A regional plant-protection service treats rice, vines and hillside plots that tractors can't enter. It buys by open tender for its depots and needs a battery-electric agricultural spraying hexacopter drone. Two people bring it in a van, set it up on a field track and fly it all day in short sorties. Its own mechanics keep it for years with hand tools, so damaged units must be separately replaceable.

The machine works at 0 to 40 °C in sun, dust and its own chemical mist, and is rinsed with water each evening. It lands on rough ground, sometimes hard. The service's field chargers and spare packs are for 51.8 V. This is a middle-priced professional machine: purchase price and the price of spares both count in the award.

| Need | Target or limit |
|---|---|
| Volume | 300 a year |
| Payload | 30 kg, carried as 30 L of liquid |
| Take-off mass | at most 70 kg |
| Greatest thrust | at least 1.6 times the weight at 70 kg |
| Supply in loaded hover | 51.8 V, 8.8 kW |
| Loaded hover on one charge | at least 7 min |
| Spray flow | at least 14 L/min |
| Droplets | 100 to 200 µm, adjustable in flight |
| Ready to fly | within a pad 3.0 m square |
| Packed in the van | at most 0.9 m wide, 1.8 m long, 1.0 m high |
| Turnaround between sorties | at most 3 min, without tools |
| Changing a damaged rotor arm | at most 60 min at the depot |
| Position along the track | within 5 cm |

**Design reasoning**

## What 70 kg asks of six rotors

At the mass limit each rotor hovers at 70 × 9.81 / 6 = 114 N. The thrust target asks for 183 N; I design the structure for 206 N. A hard landing at twice the weight puts 2 × 687 / 4 = 343 N on each leg.

Propellers 880 mm across give 3.65 m² of disc. They fit the pad: the outermost tips span 2.60 by 2.58 m. The closest pair of discs passes 27 mm apart in plan.

## A wide machine in a narrow van

Plug-in arms would pack small, but every set-up would then work power plugs and hoses in the wet. Hinged arms keep both connected. The side arms reach 732 mm from pivots only 420 mm apart, so at one height they would collide when folded. I set the front pair at 576 mm and the rear pair at 638 mm: the 40 mm tubes cross with 22 mm between them. Nose and tail arms, at 606 mm, hang down by 70°.

## Thirty litres that mustn't upset the trim

The load shrinks by 30 kg in flight. In the tail, where the battery stands, it would change the pitching moment by 30 × 9.81 × 0.15 = 44 N m. So the tank sits in the middle, its load 8 mm from the rotors' common centre, and pumps and electronics in the nose offset part of the battery's weight aft.

A fixed tank would make the crew wait for filling. This one lifts out after two turn latches, two quick couplings and a probe plug. It holds 31.5 L, which leaves air over the rated 30.

## One ring carries everything

Plates and spacers need little tooling, but many joints would stand between arms, tank and gear. I choose one glass-filled nylon moulding with a straight pull. Its beams have 4.2 mm side walls, and a 3 mm aluminium strap under each keel works as a tension flange. Nylon creeps under screws, so each structural M6 tightens on a metal sleeve.

## Arms, locks and blades

At 206 N a side arm brings 206 × 0.732 = 151 N m to its pivot, and an end arm 108 N m. The side blocks are therefore 7075 and the end blocks 6061. Just beyond the root's spigot, the 40 × 37 carbon tube sees 129 N m / 1,683 mm³ = 77 MPa. A threaded M45 × 3 sleeve locks each arm; ten turns free it.

The motors drive directly. Lift passes from the shaft's circlip through the lower 6901 bearing to a shoulder in the base: 206 N against a static rating of about 1.5 kN.

Laid-up carbon blades would be stiffer, but 3,600 blades a year suit moulding. They are thick near the leading edge for torsional stiffness.

| Axis | Needs | Has |
|---|---|---|
| Rotor | 5.2 N m hovering at 70 kg; 9.4 at 206 N | 5 rated, 10 peak |
| Atomiser disc | 0.17 N m at 12,000 rpm | 0.19 rated |
| Pump | 8 L/min at 2.3 bar: 31 W | 0.4 N m at 3,500 rpm: 147 W |
| Blade fold | 0.15 N m of weight | 0.3 N m of friction |
| Spray rod fold | 0.5 N m of weight | 2 N m of friction |

Rotor needs are scaled from 10 N m at 220 N, so a peak at full torque exceeds the structure's 206 N by 7 %. Before release the speed limit must drop to 3,580 rpm, or the structure be worked out at 220 N. Arms are folded by hand.

## Droplets set by rim speed

With pressure nozzles, flow and droplet size change together. Spinning discs separate them: pumps set the flow, disc speed the droplets. Four discs take 4 L/min each. At 12,000 rpm a 91 mm rim runs at 57 m/s, so the torque is 0.067 kg/s × 57 × 0.0455 = 0.17 N m. A 2.5 mm orifice at each atomiser evens the split.

## Legs that may bend

Each 22 × 1.5 leg steps 197 mm fore and aft. Taken as a cantilever, that is 343 × 0.197 = 68 N m on 464 mm³, or 146 MPa. All the load on one skid would double it and bend the legs. They unbolt, but this stays open: a 2.5 mm wall would bring it to 201 MPa, bolt holes not counted.

## Pieces, materials and processes

| Pieces | Material | Process and what it asks |
|---|---|---|
| Ring frame, tee shells | PA6-GF30 | moulded; draft, straight pull |
| Blades | PA6-GF30 | moulded; parted along the camber |
| Covers; lamp lenses | ASA; PC | moulded; even walls |
| Atomiser housings, discs | acetal | moulded; no side slides |
| Tank | HDPE | rotomoulded; 3 mm wall, generous radii |
| Side blocks, arm roots, hubs | 7075 | milled or turned |
| End blocks, leg sockets, motor parts | 6061, stainless shafts | milled or turned |
| Pod and rod clamps | 6063 | slices of extrusion, milled |
| Legs, skids, crossbars, rods | 6061 tube | bent or sawn |
| Tray, avionics deck, backing plates, latches | 5052 | laser cut; the tray is bent |
| Keel straps | 7075 | laser cut |
| Swivels | PA6-GF30 | turned and milled from bar |
| Feet | foam | moulded over a pin |

Bought: carbon tubes, stator and magnet sets, speed controllers, bearings, battery, pumps, meters, atomiser motors, cameras, radar and navigation units.

## Wires and hoses through the arms

Two 25 mm² leads run from the battery through the left beam to a distribution board in the nose. Each arm carries a 6 mm² pair and a signal lead; side arms add a hose and an atomiser lead. All cross the fold in the middle of the root, bored 25 mm so that a power plug passes. Hose and lead hang in a loop at each spray rod. Flight sensors and spray gear have separate data buses, so a wet spray lead can't silence a sensor. The radio's stop command stops the motors, and the pack's own switch isolates them; there is no wired stop button.

## Assembly and repair

The gear is built first and the frame is screwed on. The arms follow with their motors, each on four M6, and the side arms then get their spray rods. Next come tray, pumps, sensors and boards, covers, tank and battery, and the propellers last. To change an arm, the mechanic takes out tank and battery, since the tank leans over the nose cover, then unscrews the covers, unplugs the harness, frees the silicone-packed bush and any hose, and undoes the M6 screws.

## Check against the brief

| Target | Verdict |
|---|---|
| 300 a year | processes suit it, except that the frame's large mould is spread thinly; neither machine nor spares costed yet |
| 30 kg, 30 L | met: 31.5 L of room |
| 70 kg | met: 19 + 9.8 + 30 = 58.8 kg budgeted; a first sum of the pieces points nearer 63 kg, to be weighed |
| 1.6 × thrust | met by calculation, for the 10 s that the battery bears such a peak: 6 × 206 / 687 = 1.8 |
| 51.8 V, 8.8 kW | voltage met; power to be tested: the ideal at 58.8 kg is 577^1.5 / √(2 × 1.2 × 3.65) = 4.7 kW; the shafts take 6 × 3.87 × (103 / 220)^1.5 = 7.4 kW at 63 kg, before losses. With the spray on, 200 A × 51.8 V = 10.4 kW misses it: less mass or better propellers must cut that, or the buyer exempt spraying |
| 7 min | to be tested: 80 % of 1.55 kWh at 8.8 kW gives 8.5 min, but at the 200 A drawn with the spray running 0.8 × 30 Ah / 200 A gives only 7.2 min; a pack worn by 3 % misses, so its capacity must be worked out anew |
| 14 L/min | met by pump rating: 16 L/min |
| 100 to 200 µm | to be tested |
| 3.0 m pad | met: 2.60 × 2.58 m |
| Packed size | met: about 0.70 × 1.54 × 0.86 m |
| 3 min, no tools | no tools needed; time to be tested |
| 60 min for an arm | to be tested |
| 5 cm | to be tested; an RTK satellite receiver with two antennas 585 mm apart is fitted for it |
| 0 to 40 °C, sun, dust, mist, rinsing | not shown: the motors are open underneath; their heat at 40 °C must be worked out, and plastics and bearings tested in the chemicals |
| Years of use, separate spares | arms, blades, legs, pumps and boards come off singly; fatigue life must be worked out |

Weak spots still to be settled:

- Above about 67 kg, hover exceeds the motors' continuous rating; the weighed machine must stay below, or get larger motors.
- The atomiser motor has only a tenth in hand at 12,000 rpm, and almost nothing at 13,000. Air drag isn't counted and must be; 14 L/min would need only 0.15 N m.
- Blade flutter is estimated above 5,200 rpm in moist nylon, but at 4,450 when it is also hot. A top speed of 4,200 would come within 6 % of that, so every speed controller, spares included, is set to hold its rotor to 3,700 rpm, which still gives 220 N and puts flutter 20 % away. Before release a run with hot, moist blades has to confirm the estimate.
- The frame may let the rotors rise by an estimated 15 to 22 mm at 206 N; its strength and stiffness, hot and moist, must be worked out.
- The satellite antennas sit under the covers, where tank and battery hide part of the sky. Masts would see more, but catch on things. Each antenna is bonded on only 82 mm² of post rim. The rim must widen, and masts come if the 5 cm isn't held.
- Thick wall junctions in the frame may sink and must be cored.
- The leg plates have under 2 mm from hole to edge, and must grow.
- Right-hand blade bolts on the clockwise rotors need watching for loosening. A lost bolt throws a blade, so all are set with thread locker, which must be renewed at each blade change.

design.py (build123d, millimetres) builds the pieces and their assembly, and ends with product, the parts list, where each made piece names the folder of its shop programs. Its other words: bodies: what moves as one, the first standing still; joins: how the copies of a body hold; joints: a tree, each at 0 in the pose drawn; stops: copies that meet at the end of a range; cables: drawn only; order: each copy with the way it comes from, and how far; show: about six seconds of the product at work; carries: the load of its use; yearly: how many are made in a year; spec: the ratings, loads, sizes and flows of such a product; drives: what moves each axis; tools: tool points with their payload; balances: it walks, flies, swims or balances. Part 1 of 5:

FILE: design.py
"""A six-rotor crop sprayer. The nose points to -y, and +x is the craft's left."""

import functools
import math

from build123d import *


# Arms
TUBE_D, TUBE_BORE = 40, 37
PIVOT_X, FRONT_Y, REAR_Y, NOSE_Y, TAIL_Y = 192, -223, 197, -346, 312
FRONT_Z, END_Z, REAR_Z = 576, 606, 638  # staggered, so that the side arms fold across each other
FRONT_SWEEP, REAR_SWEEP = 24, 26
SIDE_REACH, END_REACH = 732, 522  # fold pivot to rotor
SIDE_FOLD, END_FOLD = 110, 70

# Arm fold: x runs out along the arm, z along the pivot, and the arm folds toward +y
BLOCK, BLOCK_EDGE = 60, 2  # square bar
SEAT_EDGE, SEAT_R, END_SEAT_R = 4.5, 5, 2.5  # the base of a side block is chamfered, so that its seat has round corners
BLOCK_FACE, BLOCK_BOX, BLOCK_TAIL = 24, -50, -84  # behind the box the side walls slope down to the base
BLOCK_WALL, BLOCK_BASE, BLOCK_ROOM, BLOCK_ROOM_R = 2.5, 9, -10, 8.5
END_R, END_SQUARE = 20, -30  # the nose and tail blocks are rounded where they stand out
SLOT_H, SLOT_R, STOP_GAP = 38, 6.5, 0.1
INNER_ROW, TUNNEL_ROW, OUTER_ROW, ROW_HALF = -77, -55, -22, 20  # a block in a tunnel bears on its roof out to the wall; a rear block is held down at the outer row
INNER_SCREWS, TUNNEL_SCREWS, OUTER_SCREWS = ([(x, y) for y in (-ROW_HALF, ROW_HALF)] for x in (INNER_ROW, TUNNEL_ROW, OUTER_ROW))
LIMITER_D, WASHER_T = 9, 1.6  # a metal sleeve in the nylon takes each screw's preload
WAY_X, WAY_D = -66, 25  # cable way through the block's base
CHEEK_POCKETS, BASE_POCKET, POCKET_R = [(3, y, 22, 15, 8) for y in (-17.5, 17.5)], (-32, 0, 34, 26, 5.5), 4.5  # in a side block: x, y, length, width, depth
PIVOT_D, PIVOT_SHOULDER, PIVOT_SUNK, PIVOT_THREAD, PIVOT_HEAD, THRUST_T = 8, 10, 4, 6, 13.5, 1  # the shoulder enters the root, and spares the thread its 3.2 kN
LOCK_THREAD, LOCK_PITCH, LOCK_TURNS, LOCK_OFF = 45, 3, 10, 15  # M45x3; turns to free the arm, and to leave the thread
SEAT_D, SEAT_DEPTH = 50, 6  # takes the sleeve's nose
EYE_R, ROOT_FULL, ROOT_FLATS, ROOT_COLLAR, ROOT_END, ROOT_PIN = 9.5, 16, 40, 62, 107, 85
ROOT_FLAT, FORK_GAP, FORK_END = SLOT_H / 2 - THRUST_T - 0.05, 15, 20
STOP_FACE = 10.4  # from the pivot to the plain face, under the thread, on which a hanging arm lands
PIVOT_SEAT = ROOT_FLAT - PIVOT_SUNK + PIVOT_SHOULDER - 0.1  # the head stays clear of the block
ROOT_DRILL, ROOT_BORE, ROOT_BORE_END, PIN_D = 25, 33, 25, 4  # an XT90 plug, 23.3 over its corners, passes every way from pod to board
ROOT_RECESS = (37, 43, 57)  # lightens the root under its thread: diameter, from, to
DRILL_POINT = math.tan(math.radians(20)) / 2  # the length of a 140 degree point, in diameters
SPIGOT_D, WALL_MIDDLE = TUBE_BORE - 0.1, (TUBE_D + TUBE_BORE) / 4  # the spigot leaves a bond line
ROOT_OUT = [(SPIGOT_D / 2 - 1, ROOT_END), (SPIGOT_D / 2, ROOT_END - 1), (SPIGOT_D / 2, ROOT_COLLAR), (LOCK_THREAD / 2 - 2, ROOT_COLLAR),
            (LOCK_THREAD / 2, ROOT_COLLAR - 2), (LOCK_THREAD / 2, -EYE_R)]
ROOT_IN = [(ROOT_BORE / 2 + 0.5, ROOT_END), (ROOT_BORE / 2, ROOT_END - 0.5), (ROOT_BORE / 2, ROOT_BORE_END + 1.5), (ROOT_BORE / 2 - 1.5, ROOT_BORE_END),
           (ROOT_DRILL / 2, ROOT_BORE_END), (ROOT_DRILL / 2, FORK_END - 1), (0, FORK_END - 1 - ROOT_DRILL * DRILL_POINT), (0, -EYE_R)]
SLEEVE_D, SLEEVE_TIP, SLEEVE_END = 53, 45, 96
SLEEVE_THREAD_END, SLEEVE_RELIEF, SLEEVE_RELIEF_END, SLEEVE_BORE = 40, 49, 66, TUBE_D + 0.4
SLEEVE_RECESS = (46.5, 71)  # lightens the taper behind the relief: diameter, end
RING_CORD, RING_GROOVE, RING_AT, RING_W = 2, 43.2, 74, 2.7  # an O-ring drags on the tube, so that the sleeve can't shake loose
SLEEVE_NOSE = BLOCK_FACE - SEAT_DEPTH + 0.5
SLEEVE_OUT = [(SEAT_D / 2 - 0.55, SLEEVE_NOSE), (SEAT_D / 2 - 0.05, SLEEVE_NOSE + 0.5), (SEAT_D / 2 - 0.05, BLOCK_FACE), (SLEEVE_D / 2 - 0.5, BLOCK_FACE),
              (SLEEVE_D / 2, BLOCK_FACE + 0.5), (SLEEVE_D / 2, 66), (SLEEVE_TIP / 2 + 1, 78), (SLEEVE_TIP / 2, SLEEVE_END - 1), (SLEEVE_TIP / 2 - 1, SLEEVE_END)]
SLEEVE_IN = [(LOCK_THREAD / 2, SLEEVE_NOSE), (LOCK_THREAD / 2, SLEEVE_THREAD_END), (SLEEVE_RELIEF / 2, SLEEVE_THREAD_END), (SLEEVE_RELIEF / 2, SLEEVE_RELIEF_END),
             (SLEEVE_BORE / 2, SLEEVE_RELIEF_END), (SLEEVE_BORE / 2, SLEEVE_END)]
BACKING_T, BACKING_W, BACKING_ENDS, BACKING_R = 3, 68, (-88, -48.5), 7  # the plate reaches over the tunnel's three walls
SEAT_PLATE, GROMMET_HOLE = (16, 52.5), 20

# Pod: x runs out along the arm from the rotor's axis, z up from the tube's axis
POD_IN, POD_OUT, POD_AF, POD_TOP, POD_FLANGE, POD_W = -48, 47, 44, 22, 3, 62
SLIT, LUG_W, LUG_LOW, LUG_SCREW = 2, 7, -33, -28
POD_LUGS, POD_LUG_L = (-22, 25), 12  # each with a window above it
POD_WINDOW, POD_RIVETS, RIVET_D, RIVET_HOLE = (6, 16), (-7, 11), 3.2, 3.3  # the rivets clock the rotor's axis on the tube
POD_WAY, POD_WAY_D, LINER_WALL = -30, 24, 1.5
POD_SCREWS = [(x, y) for x in (-19, 19) for y in (-27, 27)]
ESC_IN, ESC_OUT, ESC_TOP, ESC_R, ESC_EDGE = -85, 42, 42, 6, 1
ESC_HUMP_X, ESC_HUMP, ESC_HUMP_EDGE, ESC_BOSS = -70, (24, 50, 7), 1.5, 11  # the hump covers the controller's capacitors
ESC_DOMES, ESC_DOME = [(ESC_HUMP_X, y) for y in (-13, 13)], (16, 1.5)  # a round boss over each
ESC_WALL, ESC_ROOF, ROOM_R, PHASE_R, PHASE_D = 1.5, 2, 4.5, 26, 14
ESC_FLOOR_T, ESC_FLOOR_LAP, ESC_FLOOR_END = 0.8, 0.8, POD_IN + 4  # a bonded plate shuts the housing where it overhangs the clamp
ESC = (78, 42, 14)  # the potted controller
LENS_D, LENS_L, LENS_WALL, LENS_SPIGOT, LENS_RIBS, LENS_TAB = 50, 16, 2, 7, 12, (12, 37)
LENS_FILLET, LENS_RELIEF = 0.8, 0.5  # inside corners; where tube and lamp seat they are round grooves

# Motor and propeller
MOTOR_D, BAND_LOW, BAND_TOP, BELL_TOP, BAND_GROOVE = 104, 53, 72, 81, (1, 0.4)
STATOR_D, STATOR_H, STATOR_SLOTS, STATOR_Z, TOWER_D, AIR_GAP = 96, 16, 36, 54, 30, 0.5
TOOTH_W, TOOTH_L, TOOTH_TIP, SLOT_MOUTH, SLOT_LINER, END_TURNS = 3.5, 13.5, 0.8, 3, 0.2, 2.5  # parallel teeth, wound through the slots' mouths
SHAFT_D, BEARING_D, BEARING_W, LOW_BEARING, TOP_BEARING = 12, 24, 6, 44.5, 67  # 6901
BASE_D, BASE_TOP, PILOT_D, PILOT_L = 74, 48, 32, 1.5
TOWER_TOP = TOP_BEARING + BEARING_W
BELL_UNDER, BELL_SPIGOT, SHAFT_HEAD, SHAFT_GROOVE = TOWER_TOP + 1, 101, 16, 11.5
BASE_OUT = [(PILOT_D / 2 - 0.35, ESC_TOP - PILOT_L), (PILOT_D / 2 - 0.05, ESC_TOP - PILOT_L + 0.3), (PILOT_D / 2 - 0.05, ESC_TOP), (BASE_D / 2, ESC_TOP),
            (BASE_D / 2, BASE_TOP - 0.5), (BASE_D / 2 - 0.5, BASE_TOP), (TOWER_D / 2 + 2, BASE_TOP), (TOWER_D / 2 + 2, STATOR_Z), (TOWER_D / 2 - 0.02, STATOR_Z),
            (TOWER_D / 2 - 0.02, TOWER_TOP - 0.5), (TOWER_D / 2 - 0.52, TOWER_TOP)]
BEARING_SEAT = BEARING_D + 0.02  # the outer rings slide in and are held by retaining compound; only the inner rings are tight
BASE_IN = [(BEARING_SEAT / 2 + 0.5, ESC_TOP - PILOT_L), (BEARING_SEAT / 2, ESC_TOP - PILOT_L + 0.5), (BEARING_SEAT / 2, LOW_BEARING + BEARING_W), (10.75, LOW_BEARING + BEARING_W),
           (10.75, TOP_BEARING), (BEARING_SEAT / 2, TOP_BEARING), (BEARING_SEAT / 2, TOWER_TOP - 0.3), (BEARING_SEAT / 2 + 0.3, TOWER_TOP)]
BELL_OUT = [(BELL_SPIGOT / 2 - 0.32, BAND_TOP - 2), (BELL_SPIGOT / 2 - 0.02, BAND_TOP - 1.7), (BELL_SPIGOT / 2 - 0.02, BAND_TOP), (MOTOR_D / 2, BAND_TOP),
            (MOTOR_D / 2, BAND_TOP + 2.5), (MOTOR_D / 2 - 2, BAND_TOP + 4), (22, BELL_TOP)]
BELL_IN = [(BELL_SPIGOT / 2 - 1.5, BAND_TOP - 2), (BELL_SPIGOT / 2 - 1.5, BELL_UNDER - 1.5), (BELL_SPIGOT / 2 - 3, BELL_UNDER), (SHAFT_D / 2, BELL_UNDER), (SHAFT_D / 2, BELL_TOP)]
SHAFT_OUT = [(SHAFT_D / 2 - 0.5, ESC_TOP - 0.5), (SHAFT_D / 2 + 0.003, ESC_TOP), (SHAFT_D / 2 + 0.003, BELL_UNDER - 0.5), (SHAFT_D / 2 + 0.02, BELL_UNDER), (SHAFT_D / 2 + 0.02, BELL_TOP),
             (SHAFT_HEAD / 2 - 0.03, BELL_TOP), (SHAFT_HEAD / 2 - 0.03, BELL_TOP + 2.5), (SHAFT_HEAD / 2 - 0.53, BELL_TOP + 3)]
SHAFT_BORE, SHAFT_BORE_END = 8, 72
BELL_POCKETS, BELL_POCKET_RADII, BELL_POCKET_DEPTH, BELL_SPOKE, BELL_POCKET_R = 6, (18, 35), 3, 3, 3.5  # the spokes between them fan the stator
CIRCLIP_T, CIRCLIP_GROOVE_W = 1, 1.1  # DIN 471 12x1
BLADE_X, HUB_W, HUB_EAR, HUB_BLOCK, PLATE_T, HUB_EYE = 35, 28, 6.5, 20.5, 3, (6, 10)  # the cross hole: diameter, height
PLATE_EYE, PLATE_EDGE, PLATE_SEAT = 1, 0.8, 10.5  # the plate's eyes stand proud, with a bevel and a seat for the bolt's head
BUSH_D, BUSH_BORE, BUSH_L = 10, 6.1, 10.5  # the bolt clamps this, and the blade turns on it
BLADE_SPRING, BLADE_SPRING_H = (10.2, 20, 0.5, 1.15), 0.7  # disc spring: bore, outside, thickness, free height; fitted height
BLADE_EYE, BLADE_EYE_T, BLADE_BOSS = 28, 6.2, 19  # a boss round the bush bears 2.8 kN at 3,700 rpm
BLADE_WASHER, BLADE_FOLD = 0.5, 95
BLADE_ROOT, HUB_H = BUSH_L - 2 * BLADE_WASHER - BLADE_SPRING_H, HUB_EAR + BUSH_L
HUB_SCREWS, HUB_SEAT = [(x, y) for x in (-12, 12) for y in (-7, 7)], 5.5
# from the pivot, leading and trailing edge across, the same in height, thickness, and that of the edges, which grow to a shank
BLADE = [(6, 12, -12, 0, 0, 5.4, 5.2), (17, 13.5, -13.5, 0, 0, 5.9, 5.2), (35, 20, -19, 2, -4, 6.1, 4), (60, 24, -34, 3, -12, 6.2, 1.6), (90, 24, -46, 3, -18, 6.2, 0.9),
         (125, 23, -45, 3, -17, 6.2, 0.8), (170, 22, -42, 3, -14, 6.1, 0.8), (225, 21, -37, 3, -11, 5.8, 0.8), (285, 19, -31, 3, -7, 4.6, 0.8), (345, 18, -24, 3, -4, 3.2, 0.8),
         (405, 16, -17, 3, -2, 2, 0.8)]
AEROFOIL = [(0, 0), (0.06, 0.65), (0.16, 1), (0.32, 0.9), (0.55, 0.4), (0.8, 0.1), (1, 0)]

# Spray rod: z up along the rod from its pivot
ROD_IN, ROD_SIDE, ROD_DROP, ROD_CLAMP_L, ROD_CLAMP_WALL = -110, 48, -14, 48, 2
ROD_SKEW, ROD_FOLD = 5, 95  # the pivot dips outward, so that the disc clears the arm when folded
PAD_W, PAD_L, PAD_T, ROD_LUGS = 24, 32, 6, (-12, 12)
FRICTION_T, ROD_WASHER_T, ROD_HOLE, ROD_SPRING, ROD_SPRING_H = 1, 1.6, 6.3, (6.2, 12.5, 0.7, 1), 0.8
SWIVEL_D, SWIVEL_FLAT, SWIVEL_TOP, SWIVEL_END = 32, 12.5, 14, -111
SWIVEL_FLATS = {1: 27, -1: 50}  # the lengths of the outer and the inner flat
KNUCKLE_R, KNUCKLE_DEPTH, LEDGE_T = PAD_W / 2 - STOP_GAP, 4, 5  # the knuckle's two flats meet a ledge over the pad
HOSE_SLOT, PASSAGE_END = (12, -42, -12), -34
PIVOT_CAP = (21, 8, 1.2)  # over the pivot's screw: diameter, height, wall
ROD_D, ROD_WALL, ROD_TOP, ROD_END = 16, 1, -84, -229
SWIVEL_OUT = [(SWIVEL_D / 2 - 2, SWIVEL_TOP), (SWIVEL_D / 2, SWIVEL_TOP - 2), (SWIVEL_D / 2, -22), (SWIVEL_D / 2 - 2, -28), (SWIVEL_D / 2 - 2, -42), (10, -46),
              (10, SWIVEL_END + 1), (9.5, SWIVEL_END)]
SWIVEL_IN = [(0, SWIVEL_TOP), (0, PASSAGE_END + (ROD_D - 2 * ROD_WALL) * DRILL_POINT), (ROD_D / 2 - ROD_WALL, PASSAGE_END), (ROD_D / 2 - ROD_WALL, ROD_TOP),
             (ROD_D / 2 + 0.05, ROD_TOP), (ROD_D / 2 + 0.05, SWIVEL_END)]
HOUSING_D, HOUSING_TOP, HOUSING_END, HOUSING_FLOOR, CAP_TOP = 41, -231, -272, 3, -216
HOUSING_TAPER = (HOUSING_TOP - HOUSING_END) * math.tan(math.radians(0.6))
HOUSING_BORE, CAP_END, CAP_SCREW = 36, -241, -234.5  # the housing slides on over an O-ring and takes two M3, so that the motor's lead isn't twisted
CAP_RING, CAP_RING_AT, CAP_GROOVE, CAP_GROOVE_W = (33, 1.5), -238.5, 33.6, 2
CHAMBER_D, INLET_D, INLET_T, INLET_HOSE, INLET_LEAD, INLET_PLUG = 27, 15, 8, 2.4, -4.8, -6.8  # a rubber insert in the cap grips and seals the valve and the lead's plug
LEAD_PLUG, LEAD_NOSE = (8, 4), (5.5, 7)  # the plug passes the rod's bore, and mates with the motor's neck as the housing slides on: diameter, length
HOUSING_RIB = (2, 3, 7)  # it shows the plug's side: height, width, length above the rim
VALVE_TOP, VALVE_BARB, ORIFICE = -229, 10, 2.5  # 4 L/min takes 1.6 bar, so each atomiser gets its half whatever the craft's tilt
FERRULE_D, FERRULE_LIP = 9, 0.8  # crimped over the hose, with its lip in a groove of the valve
# Hose and lead leave the arm at a slant, through a grommet in its side, and hang in a loop of 124 mm; the folded rod takes 113
EXIT_X, EXIT_SLOT, EXIT_SLANT, EXIT_WAYS = -207, (28, 14), 45, {"hose": (-3, 8), "atomiser": (7, 4)}  # each way: its place along the slot, its diameter
LOOPS = {"hose": [(-142, 48, -34), (-178, 48, -66), (-196, 57, -15)], "atomiser": [(-138, 48, -43), (-168, 38, -66), (-184, 46, -22)]}
CAP_OUT = [(10, CAP_TOP), (12, CAP_TOP - 6), (HOUSING_D / 2, HOUSING_TOP + 3), (HOUSING_D / 2, HOUSING_TOP), (HOUSING_BORE / 2 - 0.15, HOUSING_TOP), (HOUSING_BORE / 2 - 0.15, CAP_END + 0.5),
           (HOUSING_BORE / 2 - 0.65, CAP_END)]
CAP_IN = [(ROD_D / 2 + 0.05, CAP_TOP), (ROD_D / 2 + 0.05, ROD_END), (INLET_D / 2, ROD_END), (INLET_D / 2, HOUSING_TOP), (CHAMBER_D / 2, HOUSING_TOP), (CHAMBER_D / 2, CAP_END + 1),
          (CHAMBER_D / 2 + 1, CAP_END)]
HOUSING_OUT = [(HOUSING_D / 2, HOUSING_TOP), (HOUSING_D / 2 - HOUSING_TAPER, HOUSING_END + 1), (HOUSING_D / 2 - HOUSING_TAPER - 1, HOUSING_END)]
HOUSING_IN = [(HOUSING_BORE / 2 + 0.5, HOUSING_TOP), (HOUSING_BORE / 2 + 0.05, HOUSING_TOP - 1.2), (HOUSING_BORE / 2 + 0.05 - HOUSING_TAPER, HOUSING_END + HOUSING_FLOOR),
              (4.5, HOUSING_END + HOUSING_FLOOR), (4.5, HOUSING_END)]
SPINNER, SPINNER_SCREW, DRAIN_R, DRAIN_D, DRAINS, HOUSING_FILLET = (33, 27), 9, 16, 3, 8, 0.8
SPINNER_CHAMFER, SPINNER_THREAD = 2, 4  # the motor's chamfers let the liquid pass the cap and reach the drains; the depth of its M3
DISC_D, DISC_TOP, DISC_RIM = 91, -273, -294
DISC_MOUTH, DISC_HUB, DISC_SEAT, DISC_PLATE, DISC_UNDER, DISC_SPOKES, DISC_RIBS = 37.6, -274.5, -277, -280, -283, 6, 24
SLINGER_D, SPINNER_SHAFT, SPINNER_FLATS = 36, 7, 5

# Body
FLOOR_Z, BEAM_LOW, BEAM_TOP, RIM_Z, DECK_Z = 534, 547, 592, 627, REAR_Z + BLOCK / 2
HALF_W, BEAM_IN, NOSE_BACK, TAIL_FRONT = 165, 134, -104, 84
WALL, SHELF, DRAFT, CORNER_R, RIB, RIB_H = 2.7, 4.5, 0.7, 8, 1.8, 12
FILLET, SHUT_OFF = 1.2, 3  # the radius of the frame's inside corners; the lean of the edges at which its mould shuts steel on steel
BEAM_WALL, KEEL_W, NOTCH_R, PLUG_T = 4.2, 4.5, 8, 8  # each beam, with its strap, bears 150 N m at full thrust
WEB_T, WEB_DRAFT, PILLAR_CORE, SEAT_HALF, TUNNEL_HALF = 2.2, 0.5, 13, 27.5, BLOCK / 2 + 0.9
KNEE_X = BEAM_IN + BEAM_WALL / 2
# Webs lead each arm's moment on to the beams: one end with its height, the other end, the thickness at the top
WEBS = [((KNEE_X, NOSE_BACK, BEAM_TOP), (KNEE_X, -168, BEAM_TOP), 3.6), ((KNEE_X, TAIL_FRONT, BEAM_TOP), (KNEE_X, 138, BEAM_TOP), 3.6),
        ((103, -217, 610), (32, -269, 636), 3), ((27, 205, 664), (27, 226, 636), 1.6), ((33, 258, 636), (78, 238, 636), 1.5), ((78, 238, 636), (86, 205, 636), 1.5),
        ((32.5, 266, 640), (32.5, 298, 666), 2)]
WELL_WEB = ((88, 626), (150, 602), 3)  # the well's back wall runs on to the flank: x and height of both ends, thickness
SPINES = [((0, 205, 666), (0, 226, 636), 1.6), ((0, 285.4, 666), (0, 298, 666), 2)]  # they keep the tail's two cross walls from buckling
JAMB_X, JAMB_W, JAMB_OUT, JAMB_LEAN, JAMB_T = -37.5, 4.5, 3.4, 2, 2.2  # the aft wall of each front tunnel is doubled, and runs out past the flank as a buttress
JAMB_RELIEF, HOOD_RELIEF = (-190, -172), (-265, -235)  # between these y, behind the buttress and the hood, the wall is thinned, so that no lump forms
TIE_T = 3.3  # a rib ties each rear block's aft pillar to the battery's well
TROUGH_X = (BEAM_IN + HALF_W) / 2
FRAME_DRAINS = [(TROUGH_X, -92, BEAM_LOW), *((x, y, FLOOR_Z) for x, y in ((120, 92), (149, 139.5), (16, 215), (42, 215), (100, 240)))]
PROW, PROW_LEAN, CHEEK_LEAN = (113, -330, 674), 17, 7
RIM_BEND = -199  # ahead of this the rim rises to the prow
NOSE_PLAN = [(HALF_W, NOSE_BACK), (HALF_W, RIM_BEND), PROW[:2]]
TAIL_PLAN, TAIL_LEANS = [(HALF_W, TAIL_FRONT), (HALF_W, 165), (145, 250), (70, 298)], (7, 10, 7)
HOOD_RISE, HOOD_FLARE, WING_FLARE, GUSSET = 12, (28, 10), (12, 30), 45  # flares: forward, aft
PROW_BAY, BUMPER, BUMPER_AT, BUMPER_DISH = (20, 96, -284, 578), (30, 50, 10), (103, 613), (18, 38, 2)
WELL_X, WELL_Y = 94, 204  # battery opening
GASKET, GASKET_FREE, COVER_WALL, EAVE, COVER_R = 1.5, 2.2, 2, 5, 5
NOSE_PEAK, NOSE_CROWN = (96, -177, 734), (0, -181, 745)
TAIL_ROOF, TAIL_SLOPES, TAIL_CHANNEL = ((TAIL_FRONT, 680), (290, 708)), (23, 23, 63, 75), (28, 3)  # the channel: half width, depth
COVER_POSTS = {"nose": [(114, -118, 626), (92, -262, 676)], "tail": [(127, 108, 667), (78, 238, 680)]}
POST_CORE, POST_WALL, BOSS_D = 11, 2, 8
COVER_SLOT = (4.6, 3.6)  # for M3; it takes up the difference in shrinkage between frame and cover
FLOOR_RIBS, BEAM_SLOT, BAY_R = (-146, -201), (46, 18, 58), 10
BEAM_GROMMET = (1.2, 0.7)  # it keeps the battery leads off the slot's edge: its wall, its lips
# An aluminium strap under each keel, from leg socket to leg socket, is the beam's tension flange
STRAP_T, STRAP_IN, STRAP_W, STRAP_FLARE = 3, 133.5, 9, 14
FLOOR_PAD, LEG_PLATE, LEG_PLATE_TAPER, LEG_PLATE_T = 16, (16, 46), (4, 4), 2  # at the screws of legs and tray the floor is as thick as a limiter is long
# The nose breathes through a membrane in its floor, so that the barometer follows the outside air within 0.4 s; a duckbill lets water out
BREATHER_Y, BREATHER_HOLE, BREATHER_BOSS, BREATHER_H = -226, 25, 30, 7
DUCKBILL_Y, DUCKBILL_HOLE, LIMBER = FLOOR_RIBS[1], 6, 14

# Tank and battery
TANK_WALL, TANK_R = 3, 8
TANK_X, TANK_FRONT, TANK_BACK, TANK_LOW, SUMP_Z = 132, -102, 82, 184, 130
TANK_CORNERS = [((TANK_X, -70), (94, TANK_FRONT)), ((104, TANK_BACK), (TANK_X, 46))]
SUMP_FRONT, SUMP_SIDE = 36, 44  # slopes
BEADS, BEAD_R, BEAD_DEPTH = range(260, 561, 100), 16, 5  # they keep the full tank from bulging against the battery
SHOULDER_X, SHOULDER_Z, TANK_EAVE, TANK_GABLE, TANK_BROW, BROW_SLOPE = HALF_W - 10, 674, (113, 790), 11, -104, 21
HANDLE, HANDLE_PATH = (28, 20), [(46, 766), (62, 832), (-36, 844), (-56, 784)]
TANK_PANEL, PANEL_R, HAND_ROOM = (2.5, 20, 774), 24, (-16, 22, 797)  # the side panels: depth, rim, top; the dip under the handle: front, back, floor
NECK_AT, NECK_BOSS, NECK_D, NECK_H, NECK_PITCH = (0, -125, 796), 105, 100, 40, 3
NECK_SEAT, NECK_HOLE, NECK_BORE, WELD_SPIGOT = 18, 84, 87, 4  # the threaded rings are spin-welded in
FILLER_D, FILLER_H, FILLER_WALL, FILLER_RIBS, FILLER_SEAL = 120, 28, 3, 36, 2.4
FILLER_RELIEF, FILLER_SEAT = 6.5, (95.4, 1.5)  # behind the thread, and for the seal
VENT_D, VENT_Y = 10, 14  # a valve lets in the 16 L/min that the pumps draw
OUTLET_Y, OUTLET_D, OUTLET_L, OUTLET_PITCH, OUTLET_HOLE, COUPLING, PROBE_X = 45, 50, 20, 3, 36, (40, 9.5, 11), -12.5
PLUG_X, PLUG_Z, PLUG_END = -16, 17, 22  # the probe's lead unplugs, so that the tank lifts out
BATTERY, BATTERY_Y, BATTERY_Z = (182, 116, 276), 143, 480
RAIL_Y, RAIL_W, RAIL_H, GUIDE = 12, 4, 2.5, (3, 2.4, 4)  # the pack's rails run between wedge ribs: width, height, slope
FUNNEL = (7, 11, 6)  # on the tail cover, it gathers the rails: half its mouth, its height, the height of its roof
TRAY_T, TRAY_R, TRAY_X, TRAY_OUT, TRAY_Y = 2, 3, 94.5, 120, (92, 227)
TRAY_SCREWS = [(x, y) for x in (-111, 111) for y in (100, 219)]
TRAY_WINDOWS, TRAY_WINDOW_R = [(-64, 24, 32, 96), (64, 24, 32, 96), (0, 56, 72, 32), (0, -25, 80, 24)], 8  # x, y from the pack's middle, width, length
TRAY_PORT, TRAY_NOTCH = (108, 24), (16, 108)  # a window in each side; room for a driver at the rear blocks' screws
TRAY_SOCKET, SOCKET_Y, SOCKET_H, SOCKET_EAR, SOCKET_LEAD, CLINCH_HOLE = (56, 24), RAIL_Y, 18, 36, 3, 5.4  # off the pack's middle
PACK_PINS, PACK_PIN, PIN_TIP = [(-72, -38), (72, -38)], (12, 34), (2, 12)  # they steer the pack on to the socket, take its side loads, and hold a reversed pack off

# Turn latches under the frame hold tank and battery down: pivot, and heading of the shut bolt
LATCH_X, LATCH_Y, LATCH_Z, PACK_LATCH = 154.5, -25, FLOOR_Z - STRAP_T, (58, 227)
LATCHES = {"left tank latch": ((LATCH_X, LATCH_Y, LATCH_Z), 180), "right tank latch": ((-LATCH_X, LATCH_Y, LATCH_Z), 0), "battery latch": ((*PACK_LATCH, FLOOR_Z), -90)}
LATCH_T, LATCH_W, LATCH_BOLT, LATCH_GRIP, LATCH_BOSS, LATCH_PLAY = 3, 14, 26, 20, 11, 0.8
LATCH_PIVOT, LATCH_THREAD, LATCH_HOLE = (5, 4), 6, 10  # the screw's shoulder and its M4 end; the depth of its insert's hole
LATCH_PEG, PEG_D = (3.5, -9), 4  # stops the bolt when it is shut, and the grip when it is open
SPRUE, SPRUE_D, SPRUE_END = (157, 26), 4, LATCH_Z - LATCH_T  # the mould is fed through a peg under each beam, which also keeps the rear hose in
LATCH_WASHER = (5.3, 11, 0.5, 1.5)  # bore, outside, thickness, free height; its waves are drawn as a cone
LATCH_OPEN = 270 + 2 * math.degrees(math.atan2(*LATCH_PEG[::-1]))
TANK_POCKET, POCKET_RIM, PACK_SLOT = (13, 64, 18), 5, (9, 56, 6)  # depth, length, height

# Landing gear: each side is one leaning plane, measured along the craft and up the lean
GEAR_D, GEAR_WALL, GEAR_R, GEAR_Y, TRACK, GEAR_LEAN = 22, 1.5, 66, -9, 542, 13.5
FOOT_D, FOOT_L, FOOT_END = 34, 92, 6
SKID_L, SKID_RISE, SKID_KNEE, SKID_BEND = 870, 95, 248, 45
LEG_LOW, LEG_HIGH, LEG_KNEE, LEG_BEND, LEG_END = 320, 123, 221, 41, 516
TEE_D, TEE_SEAT, TEE_SCREW, BAR_SCREW, TEE_PAD, TEE_GAP = 29, 15, 29, 35, 9, 0.5
SKID_TEE, BAR_TEE, BAR_UP = (40, 42), (52, 54), 126  # sleeve and branch; the crossbars' height
SOCKET_LOW, SOCKET_SCREW, SOCKET_FLANGE, SOCKET_BOLTS = 477, 498, (30, 48, 518), 18
LEAN = math.radians(GEAR_LEAN)
SOCKET_TOP = (FLOOR_Z - STRAP_T - FOOT_D / 2) / math.cos(LEAN)
SOCKET_X = TRACK / 2 - SOCKET_TOP * math.sin(LEAN)
SOCKETS = [(side * SOCKET_X, GEAR_Y + end * LEG_HIGH) for side in (1, -1) for end in (-1, 1)]
BAR_X, BAR_Z = TRACK / 2 - BAR_UP * math.sin(LEAN), FOOT_D / 2 + BAR_UP * math.cos(LEAN)
BAR_L, BAR_WALL, GEAR_HOLE = 2 * round(BAR_X - TEE_SEAT - 3), 1, 4.3
RADAR_X, RADAR_CLIPS, BALL_X, BALL_CLIPS, BALL_DIP = -96, 32, -112, 13, 36
COMPASS_X, COMPASS_CLIPS, COMPASS = 138, 9, (40, 34, 10)  # far from the battery's leads
CLIP_T, CLIP_W, CLIP_REACH = 1.5, 12, 19

# Under and in the nose
PUSH_IN, SOCKET_WALL = {12: 22, 8: 18}, 3  # push-in fittings: how deep a tube or stem goes in
PUMP_X, PUMP_Y, PUMP_Z, PUMP_L, PUMP_HEAD, PUMP_MOTOR = 2, -150, -33, 125, (44, 62), 54
PUMP_FOOT, PUMP_FOOT_X, PUMP_SCREWS = (58, 84), 73, [(x, y) for x in (54, 92) for y in (-35, 35)]
BYPASS = (18, 9)  # the cap of the head's bypass valve: rated flow takes 2.3 bar, and a blocked line can't take more than 4
PORT_X, INLET_Y, INLET_Z, ELBOW_L = 10, -55, -50, 25  # the inlet looks forward, the outlet's elbow outward
LINE_Y, LINE_Z, METER_L, METER_SCREWS, WYE_L = -218, -22, 26, [(0, -17), (0, 17)], 46  # pump, meter and wye plug into each other along this line
METER_X = PUMP_X + PORT_X + ELBOW_L + 0.5 + METER_L / 2
WYE_X, FLOOR_GROMMET = METER_X + METER_L / 2 + 0.5, (24, -243)
CAMERA_Y, CAMERA_SCREWS = -325, [(-52, -270), (52, -270)]
HOSE_CLIPS, HOSE_X, HOSE_REACH = (-52, -2), 144, 11  # the rear hoses lie over the keel straps, clear of the latches
BOARD, BOARD_Y, BOARD_Z, BOARD_T = (128, 108), -177, 554, 2
BOARD_SCREWS, STANDOFF = [(x, y) for x in (-56, 56) for y in (-46, 46)], 60
DAMPER, DAMPER_HEX = (12, 10), (13, 3)  # the deck floats on four of them at about 20 Hz, under the rotors' 41 Hz; a spanner holds each end by its hexagon
DAMPER_H = DAMPER[1] + 2 * DAMPER_HEX[1]
DECK, DECK_T, DECK_WINDOWS = (170, 112), 1.5, [(-62, -8), (-62, 20), (62, -18), (62, 20), (-14, -34), (14, -34)]  # a window under each unit
PILOT_BOARD, PILOT_AT, PILOT_T, PILOT_LIFT = (70, 56), (0, 18), 1.6, 8
PILOT_SCREWS = [(x, y) for x in (-31, 31) for y in (-24, 24)]
MODULES = {"Power module": ((0, -34), (54, 30, 14)), "RTK unit": ((-62, 6), (42, 56, 15)), "CAN hub": ((62, 22), (40, 28, 12)), "Receiver": ((62, -18), (40, 44, 14))}
ANTENNA, ANTENNA_POSTS, ANTENNA_POST_T = (20, 12), [(-309, 677), (276, 687)], 1.4  # y and top of the posts over the nose and tail blocks
AERIAL, AERIAL_X, AERIAL_DOWN = (44, 8, 2), 68, 34  # one of the radio's pair stands on the prow's wall, and one on the tail's right wall, so that the tank never hides both
MOTOR_PLUGS = {"nose": (0, -43), "front left": (44, -24), "rear left": (44, -4), "tail": (0, 16), "rear right": (-44, -4), "front right": (-44, -24)}
SMALL_PLUGS = {"front left": (32, -44), "front right": (-32, -44), "rear left": (44, 16), "rear right": (-44, 16), "left pump": (16, -24), "right pump": (-16, -24), "power module": (0, -4)}
FUSES = {"front left": (40, -35), "front right": (-40, -35), "rear left": (40, 7), "rear right": (-40, 7), "left pump": (20, -14), "right pump": (-20, -14), "power module": (0, 5)}
MAINS, CAN_PLUG, XT90_PITCH, WYE_APART = [(-26, 39), (26, 39)], (0, 46), 11, 13
XT90, XT30, TERMINAL = (21, 10, 21), (14, 6, 14), (13, 13, 14)
# pin, x, y, hole in the board
XT90_PINS = [(1, -XT90_PITCH / 2, 0, 5), (2, XT90_PITCH / 2, 0, 5)]
XT30_PINS = [(1, -4, 0, 1.8), (2, 1, 0, 1.8), (3, 5, 1.25, 0.9), (4, 5, -1.25, 0.9)]
FUSE_PINS = [(1, -17.1, 0, 2), (1, -9.5, 0, 2), (2, 9.5, 0, 2), (2, 17.1, 0, 2)]  # clips for 6.3 x 32 fuses
TERMINAL_PINS = [(1, 2.54 * i, 2.54 * j, 1.5) for i in (0, 1, -1, 2, -2) for j in (0, 1, -1, 2, -2)]
PILOT_SOCKETS = {"front right": (-20, -23), "nose": (-7, -23), "power": (7, -23), "front left": (20, -23), "rear right": (-20, 23), "tail": (-7, 23), "level": (7, 23), "rear left": (20, 23),
                 "right meter": (-30, -13), "rtk": (-30, 0), "spray": (-30, 13), "left meter": (30, -13), "radio": (30, 0), "can": (30, 13)}

UP, DOWN = (Align.CENTER, Align.CENTER, Align.MIN), (Align.CENTER, Align.CENTER, Align.MAX)
ALONG = Plane.YZ.location  # lays a piece's z along an arm
FLIP = Rot(180, 0, 0)
# name: pivot, heading, roll of the fold about the arm, block, rotor's angle, sense (1 is anticlockwise from above)
ARMS = {"nose": ((0, NOSE_Y, END_Z), -90, -90, "End block", -18, 1),
        "front left": ((PIVOT_X, FRONT_Y, FRONT_Z), -FRONT_SWEEP, 0, "Left block", -118, -1),
        "rear left": ((PIVOT_X, REAR_Y, REAR_Z), REAR_SWEEP, 180, "Left block", -60, 1),
        "tail": ((0, TAIL_Y, END_Z), 90, -90, "End block", -139, -1),
        "rear right": ((-PIVOT_X, REAR_Y, REAR_Z), 180 - REAR_SWEEP, 0, "Right block", -78, 1),
        "front right": ((-PIVOT_X, FRONT_Y, FRONT_Z), 180 + FRONT_SWEEP, 180, "Right block", -56, -1)}


def sin(degrees):
    return math.sin(math.radians(degrees))


def cos(degrees):
    return math.cos(math.radians(degrees))


def tan(degrees):
    return math.tan(math.radians(degrees))


def arm_place(name):
    return Pos(ARMS[name][0]) * Rot(0, 0, ARMS[name][1])


def point(place, *at):
    return (place * Pos(*at)).position


def heading(place, *way):
    return point(place, *way) - place.position


def both(points):
    """The points on the left side and their mirror images on the right."""
    return [(side * p[0], *p[1:]) for p in points for side in (1, -1)]


def pair(shape):
    return [shape, shape.mirror(Plane.YZ)]


def drill(d, at, way, depth):
    """A hole in the part that is being built."""
    add(Solid.make_cylinder(d / 2, depth, Plane(at, z_dir=way)), mode=Mode.SUBTRACT)


def peg(d, at, way, length, draft=0):
    """A round boss or core that narrows by its draft from its foot."""
    if draft:
        return Solid.make_cone(d / 2, d / 2 - length * tan(draft), length, Plane(at, z_dir=way))
    return Solid.make_cylinder(d / 2, length, Plane(at, z_dir=way))


def section(outside, inside=None):
    """Half the section of a round piece, from (radius, z) along its outside and its bore."""
    inside = inside or [(0, outside[0][1]), (0, outside[-1][1])]
    return Face(Wire.make_polygon([(r, 0, z) for r, z in outside + inside[::-1]]))


def facet(a, b, c):
    """The plane through three points that run anticlockwise seen from outside."""
    a, b, c = Vector(a), Vector(b), Vector(c)
    return a, (b - a).cross(c - a).normalized()


def wall(a, b, z, lean):
    """The plane through a and b at height z, with the outside on the left of the way from a to b; it leans outward."""
    out = Vector(a[1] - b[1], b[0] - a[0], 0).normalized()
    return Vector(a[0], a[1], z), out * cos(lean) + Vector(0, 0, -sin(lean))


def level(z, way):
    return Vector(0, 0, z), Vector(0, 0, way)


def twins(*planes):
    return [(Vector(s * p.X, p.Y, p.Z), Vector(s * n.X, n.Y, n.Z)) for p, n in planes for s in (1, -1)]


def hull(planes, inset=0, r=0, upright=False):
    """The solid within planes that are moved in by inset. r rounds all its edges, or the upright ones."""
    solid = Solid.make_box(1200, 1200, 1200, Plane((-600, -600, -200)))
    for at, out in planes:
        solid = solid.split(Plane(at - out * (inset + (0 if upright else r)), z_dir=out), Keep.BOTTOM)
    if r and upright:
        return solid.fillet(r, [e for e in solid.edges() if abs(e.tangent_at(0.5).Z) > 0.8])
    return solid.offset_3d([], r, kind=Kind.ARC).solid() if r else solid


def inside_corners(solid, r):
    """The hollow edges whose two faces both leave room for a fillet."""
    def room(face, edge, reach, along):
        at = edge @ along
        out = face.normal_at(at)
        foot = at + out.cross(edge % along) * reach
        return face.is_inside(foot) or solid.is_inside(foot - out * r / 3)

    sides, corners = {}, []
    for face in solid.faces():
        for edge in face.edges():
            sides.setdefault(edge, []).append((face, edge))
    for edge, two in sides.items():
        a, b = (face.normal_at(edge @ 0.5) for face, _ in (two[0], two[-1]))
        if a.cross(b).dot(edge % 0.5) < -sin(20) and all(room(*side, r * tan(a.get_angle(b) / 2), along) for side in two for along in (0.15, 0.85)):
            corners.append(edge)
    return corners


def shaft_box(x0, x1, half, z, way, length, grow=0, r=0, leans=(DRAFT, DRAFT, DRAFT)):
    """A round-cornered steel of the mould that ends at z and widens along way: it leans at x0, at its sides and at x1. r rounds the two edges of its end that run along x."""
    corners = [(x0, half), (x1, half), (x1, -half), (x0, -half)]
    sides = [wall(a, b, z, way * slope) for a, b, slope in zip(corners, corners[1:] + corners[:1], (leans[1], leans[2], leans[1], leans[0]))]
    steel = hull([*((p + n * grow, n) for p, n in sides), level(z, -way), level(z + way * length, way)], r=0 if r else grow + 1.5, upright=True)
    return steel.fillet(r, steel.edges().filter_by(Axis.X).sort_by(Axis.Z, reverse=way < 0)[:2]) if r else steel


# Body

COVER_SCREWS = both(COVER_POSTS["nose"] + COVER_POSTS["tail"])


def rim(lift=0):
    """All that lies above the nose's rim."""
    side = [(NOSE_BACK + 10, RIM_Z), (RIM_BEND, RIM_Z), (2 * PROW[1] - RIM_BEND, 2 * PROW[2] - RIM_Z), (2 * PROW[1] - RIM_BEND, 900), (NOSE_BACK + 10, 900)]
    return Solid.extrude(Face(Wire.make_polygon([(-300, y, z + lift) for y, z in side])), (600, 0, 0))


def battery_well(z, lean, grow=0):
    corners = [(-WELL_X, 0), (-WELL_X, WELL_Y), (WELL_X, WELL_Y), (WELL_X, 0)]
    sides = [wall(a, b, z, lean) for a, b in zip(corners, corners[1:] + corners[:1])]
    return hull([*sides, level(z - 200, -1), level(z + 200, 1)], -grow, grow + 3, True)


def ends(front, back):
    return (Vector(0, front, 0), Vector(0, -1, 0)), (Vector(0, back, 0), Vector(0, 1, 0))


def beam_sides(inset):
    """The outer and the inner face of the left beam."""
    return [(at - out * inset, out) for at, out in (wall(*NOSE_PLAN[:2], RIM_Z, DRAFT), wall((BEAM_IN, 0), (BEAM_IN, 1), BEAM_TOP, DRAFT))]


def rail_guide(way):
    """A wedge on the battery well's left wall, ahead of or behind the pack's rail.."""
    (width, high, slope), middle = GUIDE, BATTERY_Y + RAIL_Y + way * (RAIL_W + GUIDE[0] + 1) / 2
    corners = [(WELL_X - high, middle - width / 2), (WELL_X - high, middle + width / 2), (WELL_X + 1.5, middle + width / 2), (WELL_X + 1.5, middle - width / 2)]
    return hull([*(wall(a, b, DECK_Z, lean) for a, b, lean in zip(corners, corners[1:] + corners[:1], (slope, DRAFT, 0, DRAFT))), level(DECK_Z, 1), level(DECK_Z - 50, -1)])

def frame_body(part=0):
    """The frame's outer form. With part = 1 it is the room inside, open at the top."""
    inset, top = part * WALL, level(780, 1)
    flank = beam_sides(part * (BEAM_WALL - WALL))[0]  # as thick as the beam that runs into it
    cheek = (Vector(*NOSE_PLAN[1], RIM_Z), Vector(cos(FRONT_SWEEP) * cos(CHEEK_LEAN), -sin(FRONT_SWEEP) * cos(CHEEK_LEAN), -sin(CHEEK_LEAN)))
    nose = hull([*twins(flank, cheek), wall(PROW, (0, PROW[1]), PROW[2], PROW_LEAN), wall((0, 0), (1, 0), RIM_Z, 0), level(FLOOR_Z, -1), top], inset, CORNER_R - inset, True)
    nose = (nose & hull([wall((0, NOSE_BACK), NOSE_PLAN[0], RIM_Z, DRAFT)], inset)).solid()
    stern = [wall(b, a, DECK_Z, lean) for a, b, lean in zip(TAIL_PLAN[1:], TAIL_PLAN[2:] + [(0, TAIL_PLAN[-1][1])], TAIL_LEANS)]
    tail = hull([*twins(flank, *stern[:-1]), stern[-1], wall((1, 0), (0, 0), DECK_Z, 0), level(FLOOR_Z, -1), top], inset, CORNER_R - inset, True)
    tail = (tail & hull([wall(TAIL_PLAN[0], (0, TAIL_FRONT), DECK_Z, DRAFT)], inset)).solid()
    beam = hull([*beam_sides(part * BEAM_WALL), level(BEAM_LOW + inset, -1), top if part else level(BEAM_TOP + NOTCH_R, 1), *ends(NOSE_BACK - 2 * CORNER_R + inset, TAIL_FRONT + 2 * CORNER_R - inset)])
    tail = tail.cut(battery_well(DECK_Z, -DRAFT, inset))
    if not part:
        keel = [beam_sides(0)[1], wall((BEAM_IN + KEEL_W, 1), (BEAM_IN + KEEL_W, 0), BEAM_LOW, DRAFT), level(FLOOR_Z, -1), level(BEAM_LOW + 1, 1), *ends(NOSE_BACK - 2, TAIL_FRONT + 3)]
        beam = beam.fuse(hull(keel))
        tail = tail.fuse(*(guide for way in (1, -1) for guide in pair(rail_guide(way))))
        nose = nose.fuse(*pair(hood().cut(nose)), *pair(buttress().cut(nose))).cut(rim())
        tail = tail.fuse(*pair(gusset().cut(tail))).split(Plane.XY.offset(DECK_Z), Keep.BOTTOM)
    x0, x1, y, z = PROW_BAY
    cores = pair(shaft_box(x0, x1, 30, z + inset, -1, 60, inset, BAY_R + inset).moved(Pos(0, y - 30, 0)))
    x, y, z = COVER_SCREWS[0]  # a niche in the back wall takes this screw
    cores += pair(shaft_box(x - POST_CORE / 2, x + POST_CORE / 2, 20, z - POST_WALL * (1 - part), -1, 100, part * POST_WALL).moved(Pos(0, y - POST_CORE / 2 + 20, 0)))
    for name in ARMS:
        if not name.startswith("rear"):  # the other blocks lie in tunnels, under a shelf
            radius = 0 if part else SEAT_R if " " in name else END_SEAT_R
            cores.append(shaft_box(BLOCK_TAIL - 1, 60, TUNNEL_HALF, BLOCK / 2 + SHELF * part, -1, 130, inset, radius).moved(arm_place(name)))
    return nose.fuse(tail, *pair(beam)).cut(*cores).clean()


def flared(half, flares, z, lean):
    """The end and the two sides of a shape that widens from a left hinge block's face toward the body."""
    front, aft = (BLOCK_FACE, -half), (BLOCK_FACE, half)
    return [wall(aft, front, z, lean), wall(front, (BLOCK_FACE - 1, -half - tan(flares[0])), z, lean), wall((BLOCK_FACE - 1, half + tan(flares[1])), aft, z, lean),
            wall((BLOCK_TAIL + 10, 0), (BLOCK_TAIL + 10, 1), z, 0)]


HOOD_SIDES = flared(BLOCK / 2 + 1.7 + WALL, HOOD_FLARE, BLOCK / 2, DRAFT)
HOOD_ROOF = (Vector(BLOCK_FACE, 0, BLOCK / 2 + 0.5 + WALL), Vector(sin(HOOD_RISE), 0, cos(HOOD_RISE)))


def over_hood(side):
    """Above the roof's edge a side of the hood leans further, since the mould shuts there.."""
    (at, out), (top, up), tilt = side, HOOD_ROOF, tan(SHUT_OFF - DRAFT)
    leaning = out - up * tilt
    return leaning * (out.dot(at) - up.dot(top) * tilt) / leaning.length ** 2, leaning.normalized()


def hood():
    """The roof and the forward side of the horn round the front left block; the arm swings out behind."""
    place, front = arm_place("front left"), HOOD_SIDES[1]
    collar = hull([*skirt(NOSE_PLAN, RIM_Z, -DRAFT), level(BEAM_TOP, -1), level(780, 1)], -0.8, CORNER_R + 0.8, True)
    collar = collar & hull([*map(over_hood, HOOD_SIDES), (HOOD_ROOF[0], -HOOD_ROOF[1]), level(150, 1)]).moved(place)
    under = hull([HOOD_ROOF, (front[0], Vector(front[1].X, front[1].Y, -front[1].Z))], WALL).moved(place)
    return hull([*HOOD_SIDES, HOOD_ROOF, level(-BLOCK / 2, -1)]).moved(place).fuse(collar).solid().cut(under)


def buttress():
    """Under the hood it squares the front left tunnel's mouth, so that the arm doesn't pry on a notch in the flank.."""
    corners = [(BLOCK_BOX, 0), (BLOCK_BOX, TUNNEL_HALF + JAMB_W), (JAMB_X, TUNNEL_HALF + JAMB_W), (JAMB_X, 0)]
    sides = [wall(a, b, BLOCK / 2, lean) for a, b, lean in zip(corners, corners[1:] + corners[:1], (DRAFT, JAMB_LEAN, 0, 0))]
    block = hull([*sides, (HOOD_ROOF[0] - HOOD_ROOF[1] * WALL / 2, HOOD_ROOF[1]), level(FLOOR_Z - FRONT_Z, -1)]).moved(arm_place("front left"))
    fin = hull([wall((1, TUNNEL_HALF), (0, TUNNEL_HALF), BLOCK / 2, DRAFT)]).moved(arm_place("front left"))
    return (block & fin.fuse(hull([beam_sides(-JAMB_OUT)[0]]))).solid()


def gusset():
    """A shelf on two webs, which carries the rear left block out beyond the flank."""
    nib = -BLOCK / 2 - SHELF - 1
    planes = [*flared(SEAT_HALF + WALL + 0.6, (0, 0), -BLOCK / 2, DRAFT)[1:], wall((0, 1), (0, 0), nib, DRAFT), wall((0, 1), (0, 0), nib, GUSSET), level(-BLOCK / 2, 1), level(FLOOR_Z - REAR_Z + 10, -1)]
    return hull(planes).cut(shaft_box(BLOCK_TAIL, 60, SEAT_HALF, -BLOCK / 2 - SHELF, -1, 100)).solid().moved(arm_place("rear left"))


def web(a, b, thick=WEB_T, draft=WEB_DRAFT):
    """A drafted wall from the floor up to the line from a to b."""
    a, b = Vector(a), Vector(b)
    along, top = Vector(b.X - a.X, b.Y - a.Y).normalized(), max(a.Z, b.Z)
    across = Vector(0, 0, 1).cross(along)
    faces = [(Vector(a.X, a.Y, top) + across * side * thick / 2, across * side * cos(draft) + Vector(0, 0, sin(draft))) for side in (1, -1)]
    return hull([*faces, (a, -along), (b, along), facet(a, b, a + across), level(FLOOR_Z + 1, -1)])


def seat_webs():
    """Under the rear left block the gusset's front web runs on to the battery's well, and two ribs tie the aft pillar."""
    jamb = [point(arm_place("front left"), x, TUNNEL_HALF + WALL + 0.3, BLOCK / 2 + SHELF) for x in (BLOCK_TAIL - 1, -40)]
    front = [point(arm_place("rear left"), x, -SEAT_HALF - WEB_T / 2, -BLOCK / 2) for x in (-130, -20)]
    aft = point(arm_place("rear left"), *INNER_SCREWS[1], -BLOCK / 2)
    inner, outer, thick = WELL_WEB
    y = WELL_Y + WALL / cos(DRAFT) + (DECK_Z - inner[1]) * tan(DRAFT) - thick / 2
    return [web(*((x, y, z) for x, z in (inner, outer)), thick, DRAFT), web(*front), web(aft, (aft.X, WELL_Y + 1, aft.Z), RIB), web(aft, (WELL_X + 1, aft.Y, aft.Z), TIE_T), web(*jamb, JAMB_T)]


def pillar(d, top, foot, flat=None):
    """Round, d at its top and wider by its draft at its foot. Beside a web it is a D: flat gives the distance and the heading of its flat side."""
    spread = (top[2] - foot) * tan(WEB_DRAFT)
    with BuildPart() as post:
        with BuildSketch(Plane.XY.offset(foot)):
            with Locations(top[:2]):
                Circle(d / 2 + spread)
                if flat:
                    Rectangle(flat[0] + spread, d + 2 * spread, rotation=flat[1], align=(Align.MIN, Align.CENTER))
        extrude(amount=top[2] - foot, taper=WEB_DRAFT)
    return post.part.solid()


def notches(r=SEAT_R):
    """Open from above: the seats of the rear blocks, the reliefs behind the buttresses, and the room over the beams."""
    seats = [shaft_box(BLOCK_TAIL - 0.5, 40, BLOCK / 2 + 0.8, -BLOCK / 2, 1, 200, r=r, leans=(DRAFT, SHUT_OFF, SHUT_OFF)).moved(arm_place(name)) for name in ARMS if name.startswith("rear")]
    relief = hull([beam_sides(WALL - 0.4)[0], wall((HALF_W - 6, 0), (HALF_W - 6, 1), RIM_Z, 0), level(FRONT_Z + BLOCK / 2 + SHELF, -1), level(RIM_Z + 5, 1),
                   *((Vector(HALF_W - WALL + 0.4, y, RIM_Z), Vector(cos(20), way * sin(20), -sin(DRAFT)).normalized()) for y, way in zip(JAMB_RELIEF, (-1, 1)))])
    cheek = wall(*NOSE_PLAN[1:], RIM_Z, DRAFT)
    behind_hood = hull([(cheek[0] - cheek[1] * WALL, cheek[1]), (cheek[0] - cheek[1] * 3 * WALL, -cheek[1]), level(RIM_Z - 3, -1), level(PROW[2], 1), *ends(*HOOD_RELIEF)])
    over_beam = [shaft_box(x0, x1, (TAIL_FRONT - NOSE_BACK) / 2 + 0.9, BEAM_TOP, 1, 200, r=NOTCH_R, leans=(SHUT_OFF, lean, SHUT_OFF)).moved(Pos(0, (TAIL_FRONT + NOSE_BACK) / 2, 0))
                 for x0, x1, lean in ((BEAM_IN - 0.5, TROUGH_X, WEB_DRAFT), (TROUGH_X, HALF_W + 10, SHUT_OFF))]
    return seats + [twin for steel in (relief, behind_hood, *over_beam) for twin in pair(steel)]


def posts(part):
    """Hollow pillars through which the covers and the rear blocks are screwed on from below: their cores, or with part = 1 their outsides.."""
    foot, grow = FLOOR_Z + (1 if part == 1 else -1), part * POST_WALL
    front, aft = (tuple(point(arm_place("rear left"), *at, -BLOCK / 2)) for at in INNER_SCREWS)
    nose, (knee, tail) = COVER_POSTS["nose"][1], COVER_POSTS["tail"]
    sizes = [(POST_CORE, POST_WALL, nose, None), (POST_CORE, POST_WALL, tail, None), (POST_CORE, POST_WALL, knee, (BEAM_IN + 0.6 - knee[0] + grow, 0)),
             (PILLAR_CORE, SHELF, front, (SEAT_HALF - ROW_HALF + grow, REAR_SWEEP - 90)), (PILLAR_CORE, SHELF, aft, None)]
    return [twin for core, roof, (x, y, z), flat in sizes for twin in pair(pillar(core + 2 * grow, (x, y, z - roof * (1 - part)), foot, flat))]


def antenna_post(y, top, part=1):
    """A tube on an end tunnel's roof, which lifts an antenna to just under the cover. With part = 0 it is the core.."""
    roof, d = END_Z + BLOCK / 2 + SHELF, ANTENNA[0]
    if part:
        return peg(d, (0, y, top), (0, 0, -1), top - roof + 1, -WEB_DRAFT)
    core = peg(d - 2 * ANTENNA_POST_T, (0, y, top), (0, 0, -1), top - roof, WEB_DRAFT)
    return core.fillet(FILLET, core.edges().sort_by(Axis.Z)[:1])


def floor_screws():
    """Where pumps, flow meters and the camera are screwed on from below."""
    return both([(PUMP_X + x, PUMP_Y + y) for x, y in PUMP_SCREWS] + [(METER_X + x, LINE_Y + y) for x, y in METER_SCREWS]) + CAMERA_SCREWS


def leg_screws():
    """Two go into each socket; the one between them has a nut, which lies in the socket's bore."""
    return [(x, y + way * SOCKET_BOLTS) for x, y in SOCKETS for way in (-1, 0, 1)]


def frame_fittings():
    """Ribs and bosses that stand in the frame."""
    foot = FLOOR_Z + WALL - 1
    blade = [(-RIB / 2, foot), (RIB / 2, foot), (RIB / 2 - RIB_H * tan(1), foot + RIB_H), (-RIB / 2 + RIB_H * tan(1), foot + RIB_H)]
    ribs = [Solid.extrude(Face(Wire.make_polygon([(u, 0, z) for u, z in blade])), (0, PROW[1], 0))]
    ribs += [Solid.extrude(Face(Wire.make_polygon([(-128, y + u, z) for u, z in blade])), (256, 0, 0)) for y in FLOOR_RIBS]
    limber = shaft_box(-LIMBER / 2, LIMBER / 2, LIMBER / 2, foot, 1, RIB_H + 1).moved(Pos(0, DUCKBILL_Y))
    ribs = [rib for whole in ribs for rib in Compound(whole.cut(limber).solids())]  # water runs to the duckbill
    bosses = [peg(BOSS_D + 1, (x, y, foot), (0, 0, 1), RIB_H + 1, 1) for x, y in floor_screws()]
    bosses += [peg(BOSS_D + 2, (x, BOARD_Y + y, foot), (0, 0, 1), BOARD_Z - foot, 1) for x, y in BOARD_SCREWS]
    bosses.append(peg(LATCH_BOSS, (*PACK_LATCH, foot), (0, 0, 1), LATCH_HOLE + 1, 1))
    bosses.append(peg(BREATHER_BOSS, (0, BREATHER_Y, foot), (0, 0, 1), FLOOR_Z + BREATHER_H - foot, 1))
    for y0, y1 in ((NOSE_BACK - 70, NOSE_BACK), (TAIL_FRONT, SOCKETS[1][1] + SOCKET_FLANGE[1] / 2)):
        bosses += pair(Solid.make_box(HALF_W - KNEE_X, y1 - y0, FLOOR_Z + SHELF - foot, Plane((KNEE_X, y0, foot))))
    return ribs + bosses + [web(*row) for row in SPINES] + [twin for one in [web(*row) for row in WEBS] + seat_webs() for twin in pair(one)]


def frame_holes():
    up, down = (0, 0, 1), (0, 0, -1)
    holes = [peg(LIMITER_D - 0.08, point(shelf_place(name), *at, 0), heading(shelf_place(name), *up), SHELF) for name in ARMS for at in block_screws(name)]
    holes += [peg(WAY_D, point(shelf_place(name), WAY_X, 0, 0), up, SHELF) for name in ARMS if not name.startswith("rear")]
    holes += [peg(LIMITER_D - 0.08, (x, y, FLOOR_Z), up, SHELF) for x, y in leg_screws() + TRAY_SCREWS]
    holes += [peg(BREATHER_HOLE, (0, BREATHER_Y, FLOOR_Z), up, RIB_H + WALL), peg(DUCKBILL_HOLE, (0, DUCKBILL_Y, FLOOR_Z), up, WALL)]
    holes.append(peg(BREATHER_BOSS - 2, (0, BREATHER_Y, FLOOR_Z + BREATHER_H), up, RIB_H, -1))  # room for the breather's lip
    holes += [peg(GROMMET_HOLE, (x, y, FLOOR_Z), up, WALL) for x, y in floor_grommets()]
    holes += [peg(5, at, up, BEAM_LOW - LATCH_Z if "tank" in name else LATCH_HOLE) for name, (at, _) in LATCHES.items()]  # M4 inserts
    holes += [peg(3.5, (x, y, FLOOR_Z), up, RIB_H + WALL) for x, y in floor_screws()]  # ST4.2 screws
    holes += [peg(4.5, (x, y, BEAM_LOW), up, WALL) for x, y in clip_screws()]
    holes += [peg(4, at, up, SHELF) for at in both(FRAME_DRAINS)]
    holes += [peg(5, (x, BOARD_Y + y, BOARD_Z), down, BOARD_Z - FLOOR_Z - WALL) for x, y in BOARD_SCREWS]  # M4 inserts
    return holes


def floor_grommets():
    """Two for the leads into the nose, and one under each rear block for its hose."""
    return both([FLOOR_GROMMET, tuple(point(arm_place("rear left"), WAY_X, 0, 0))[:2]])


def latch_place(name):
    at, angle = LATCHES[name]
    return Pos(at) * Rot(0, 0, angle)


def latch_boss():
    """Hangs from a beam, with a lobe that carries the latch's peg.."""
    high = BEAM_LOW + 1 - LATCH_Z
    with BuildPart() as boss:
        with BuildSketch(Plane.XY.offset(high)):
            Circle(LATCH_BOSS / 2)
            SlotCenterPoint(Vector(LATCH_PEG) / 2, LATCH_PEG, PEG_D + 1.4)
        extrude(amount=-high, taper=1)
    return boss.part


def block_screws(name):
    return INNER_SCREWS + (OUTER_SCREWS if name.startswith("rear") else TUNNEL_SCREWS)


def clip_screws():
    return both([(HOSE_X + HOSE_REACH, y) for y in HOSE_CLIPS])
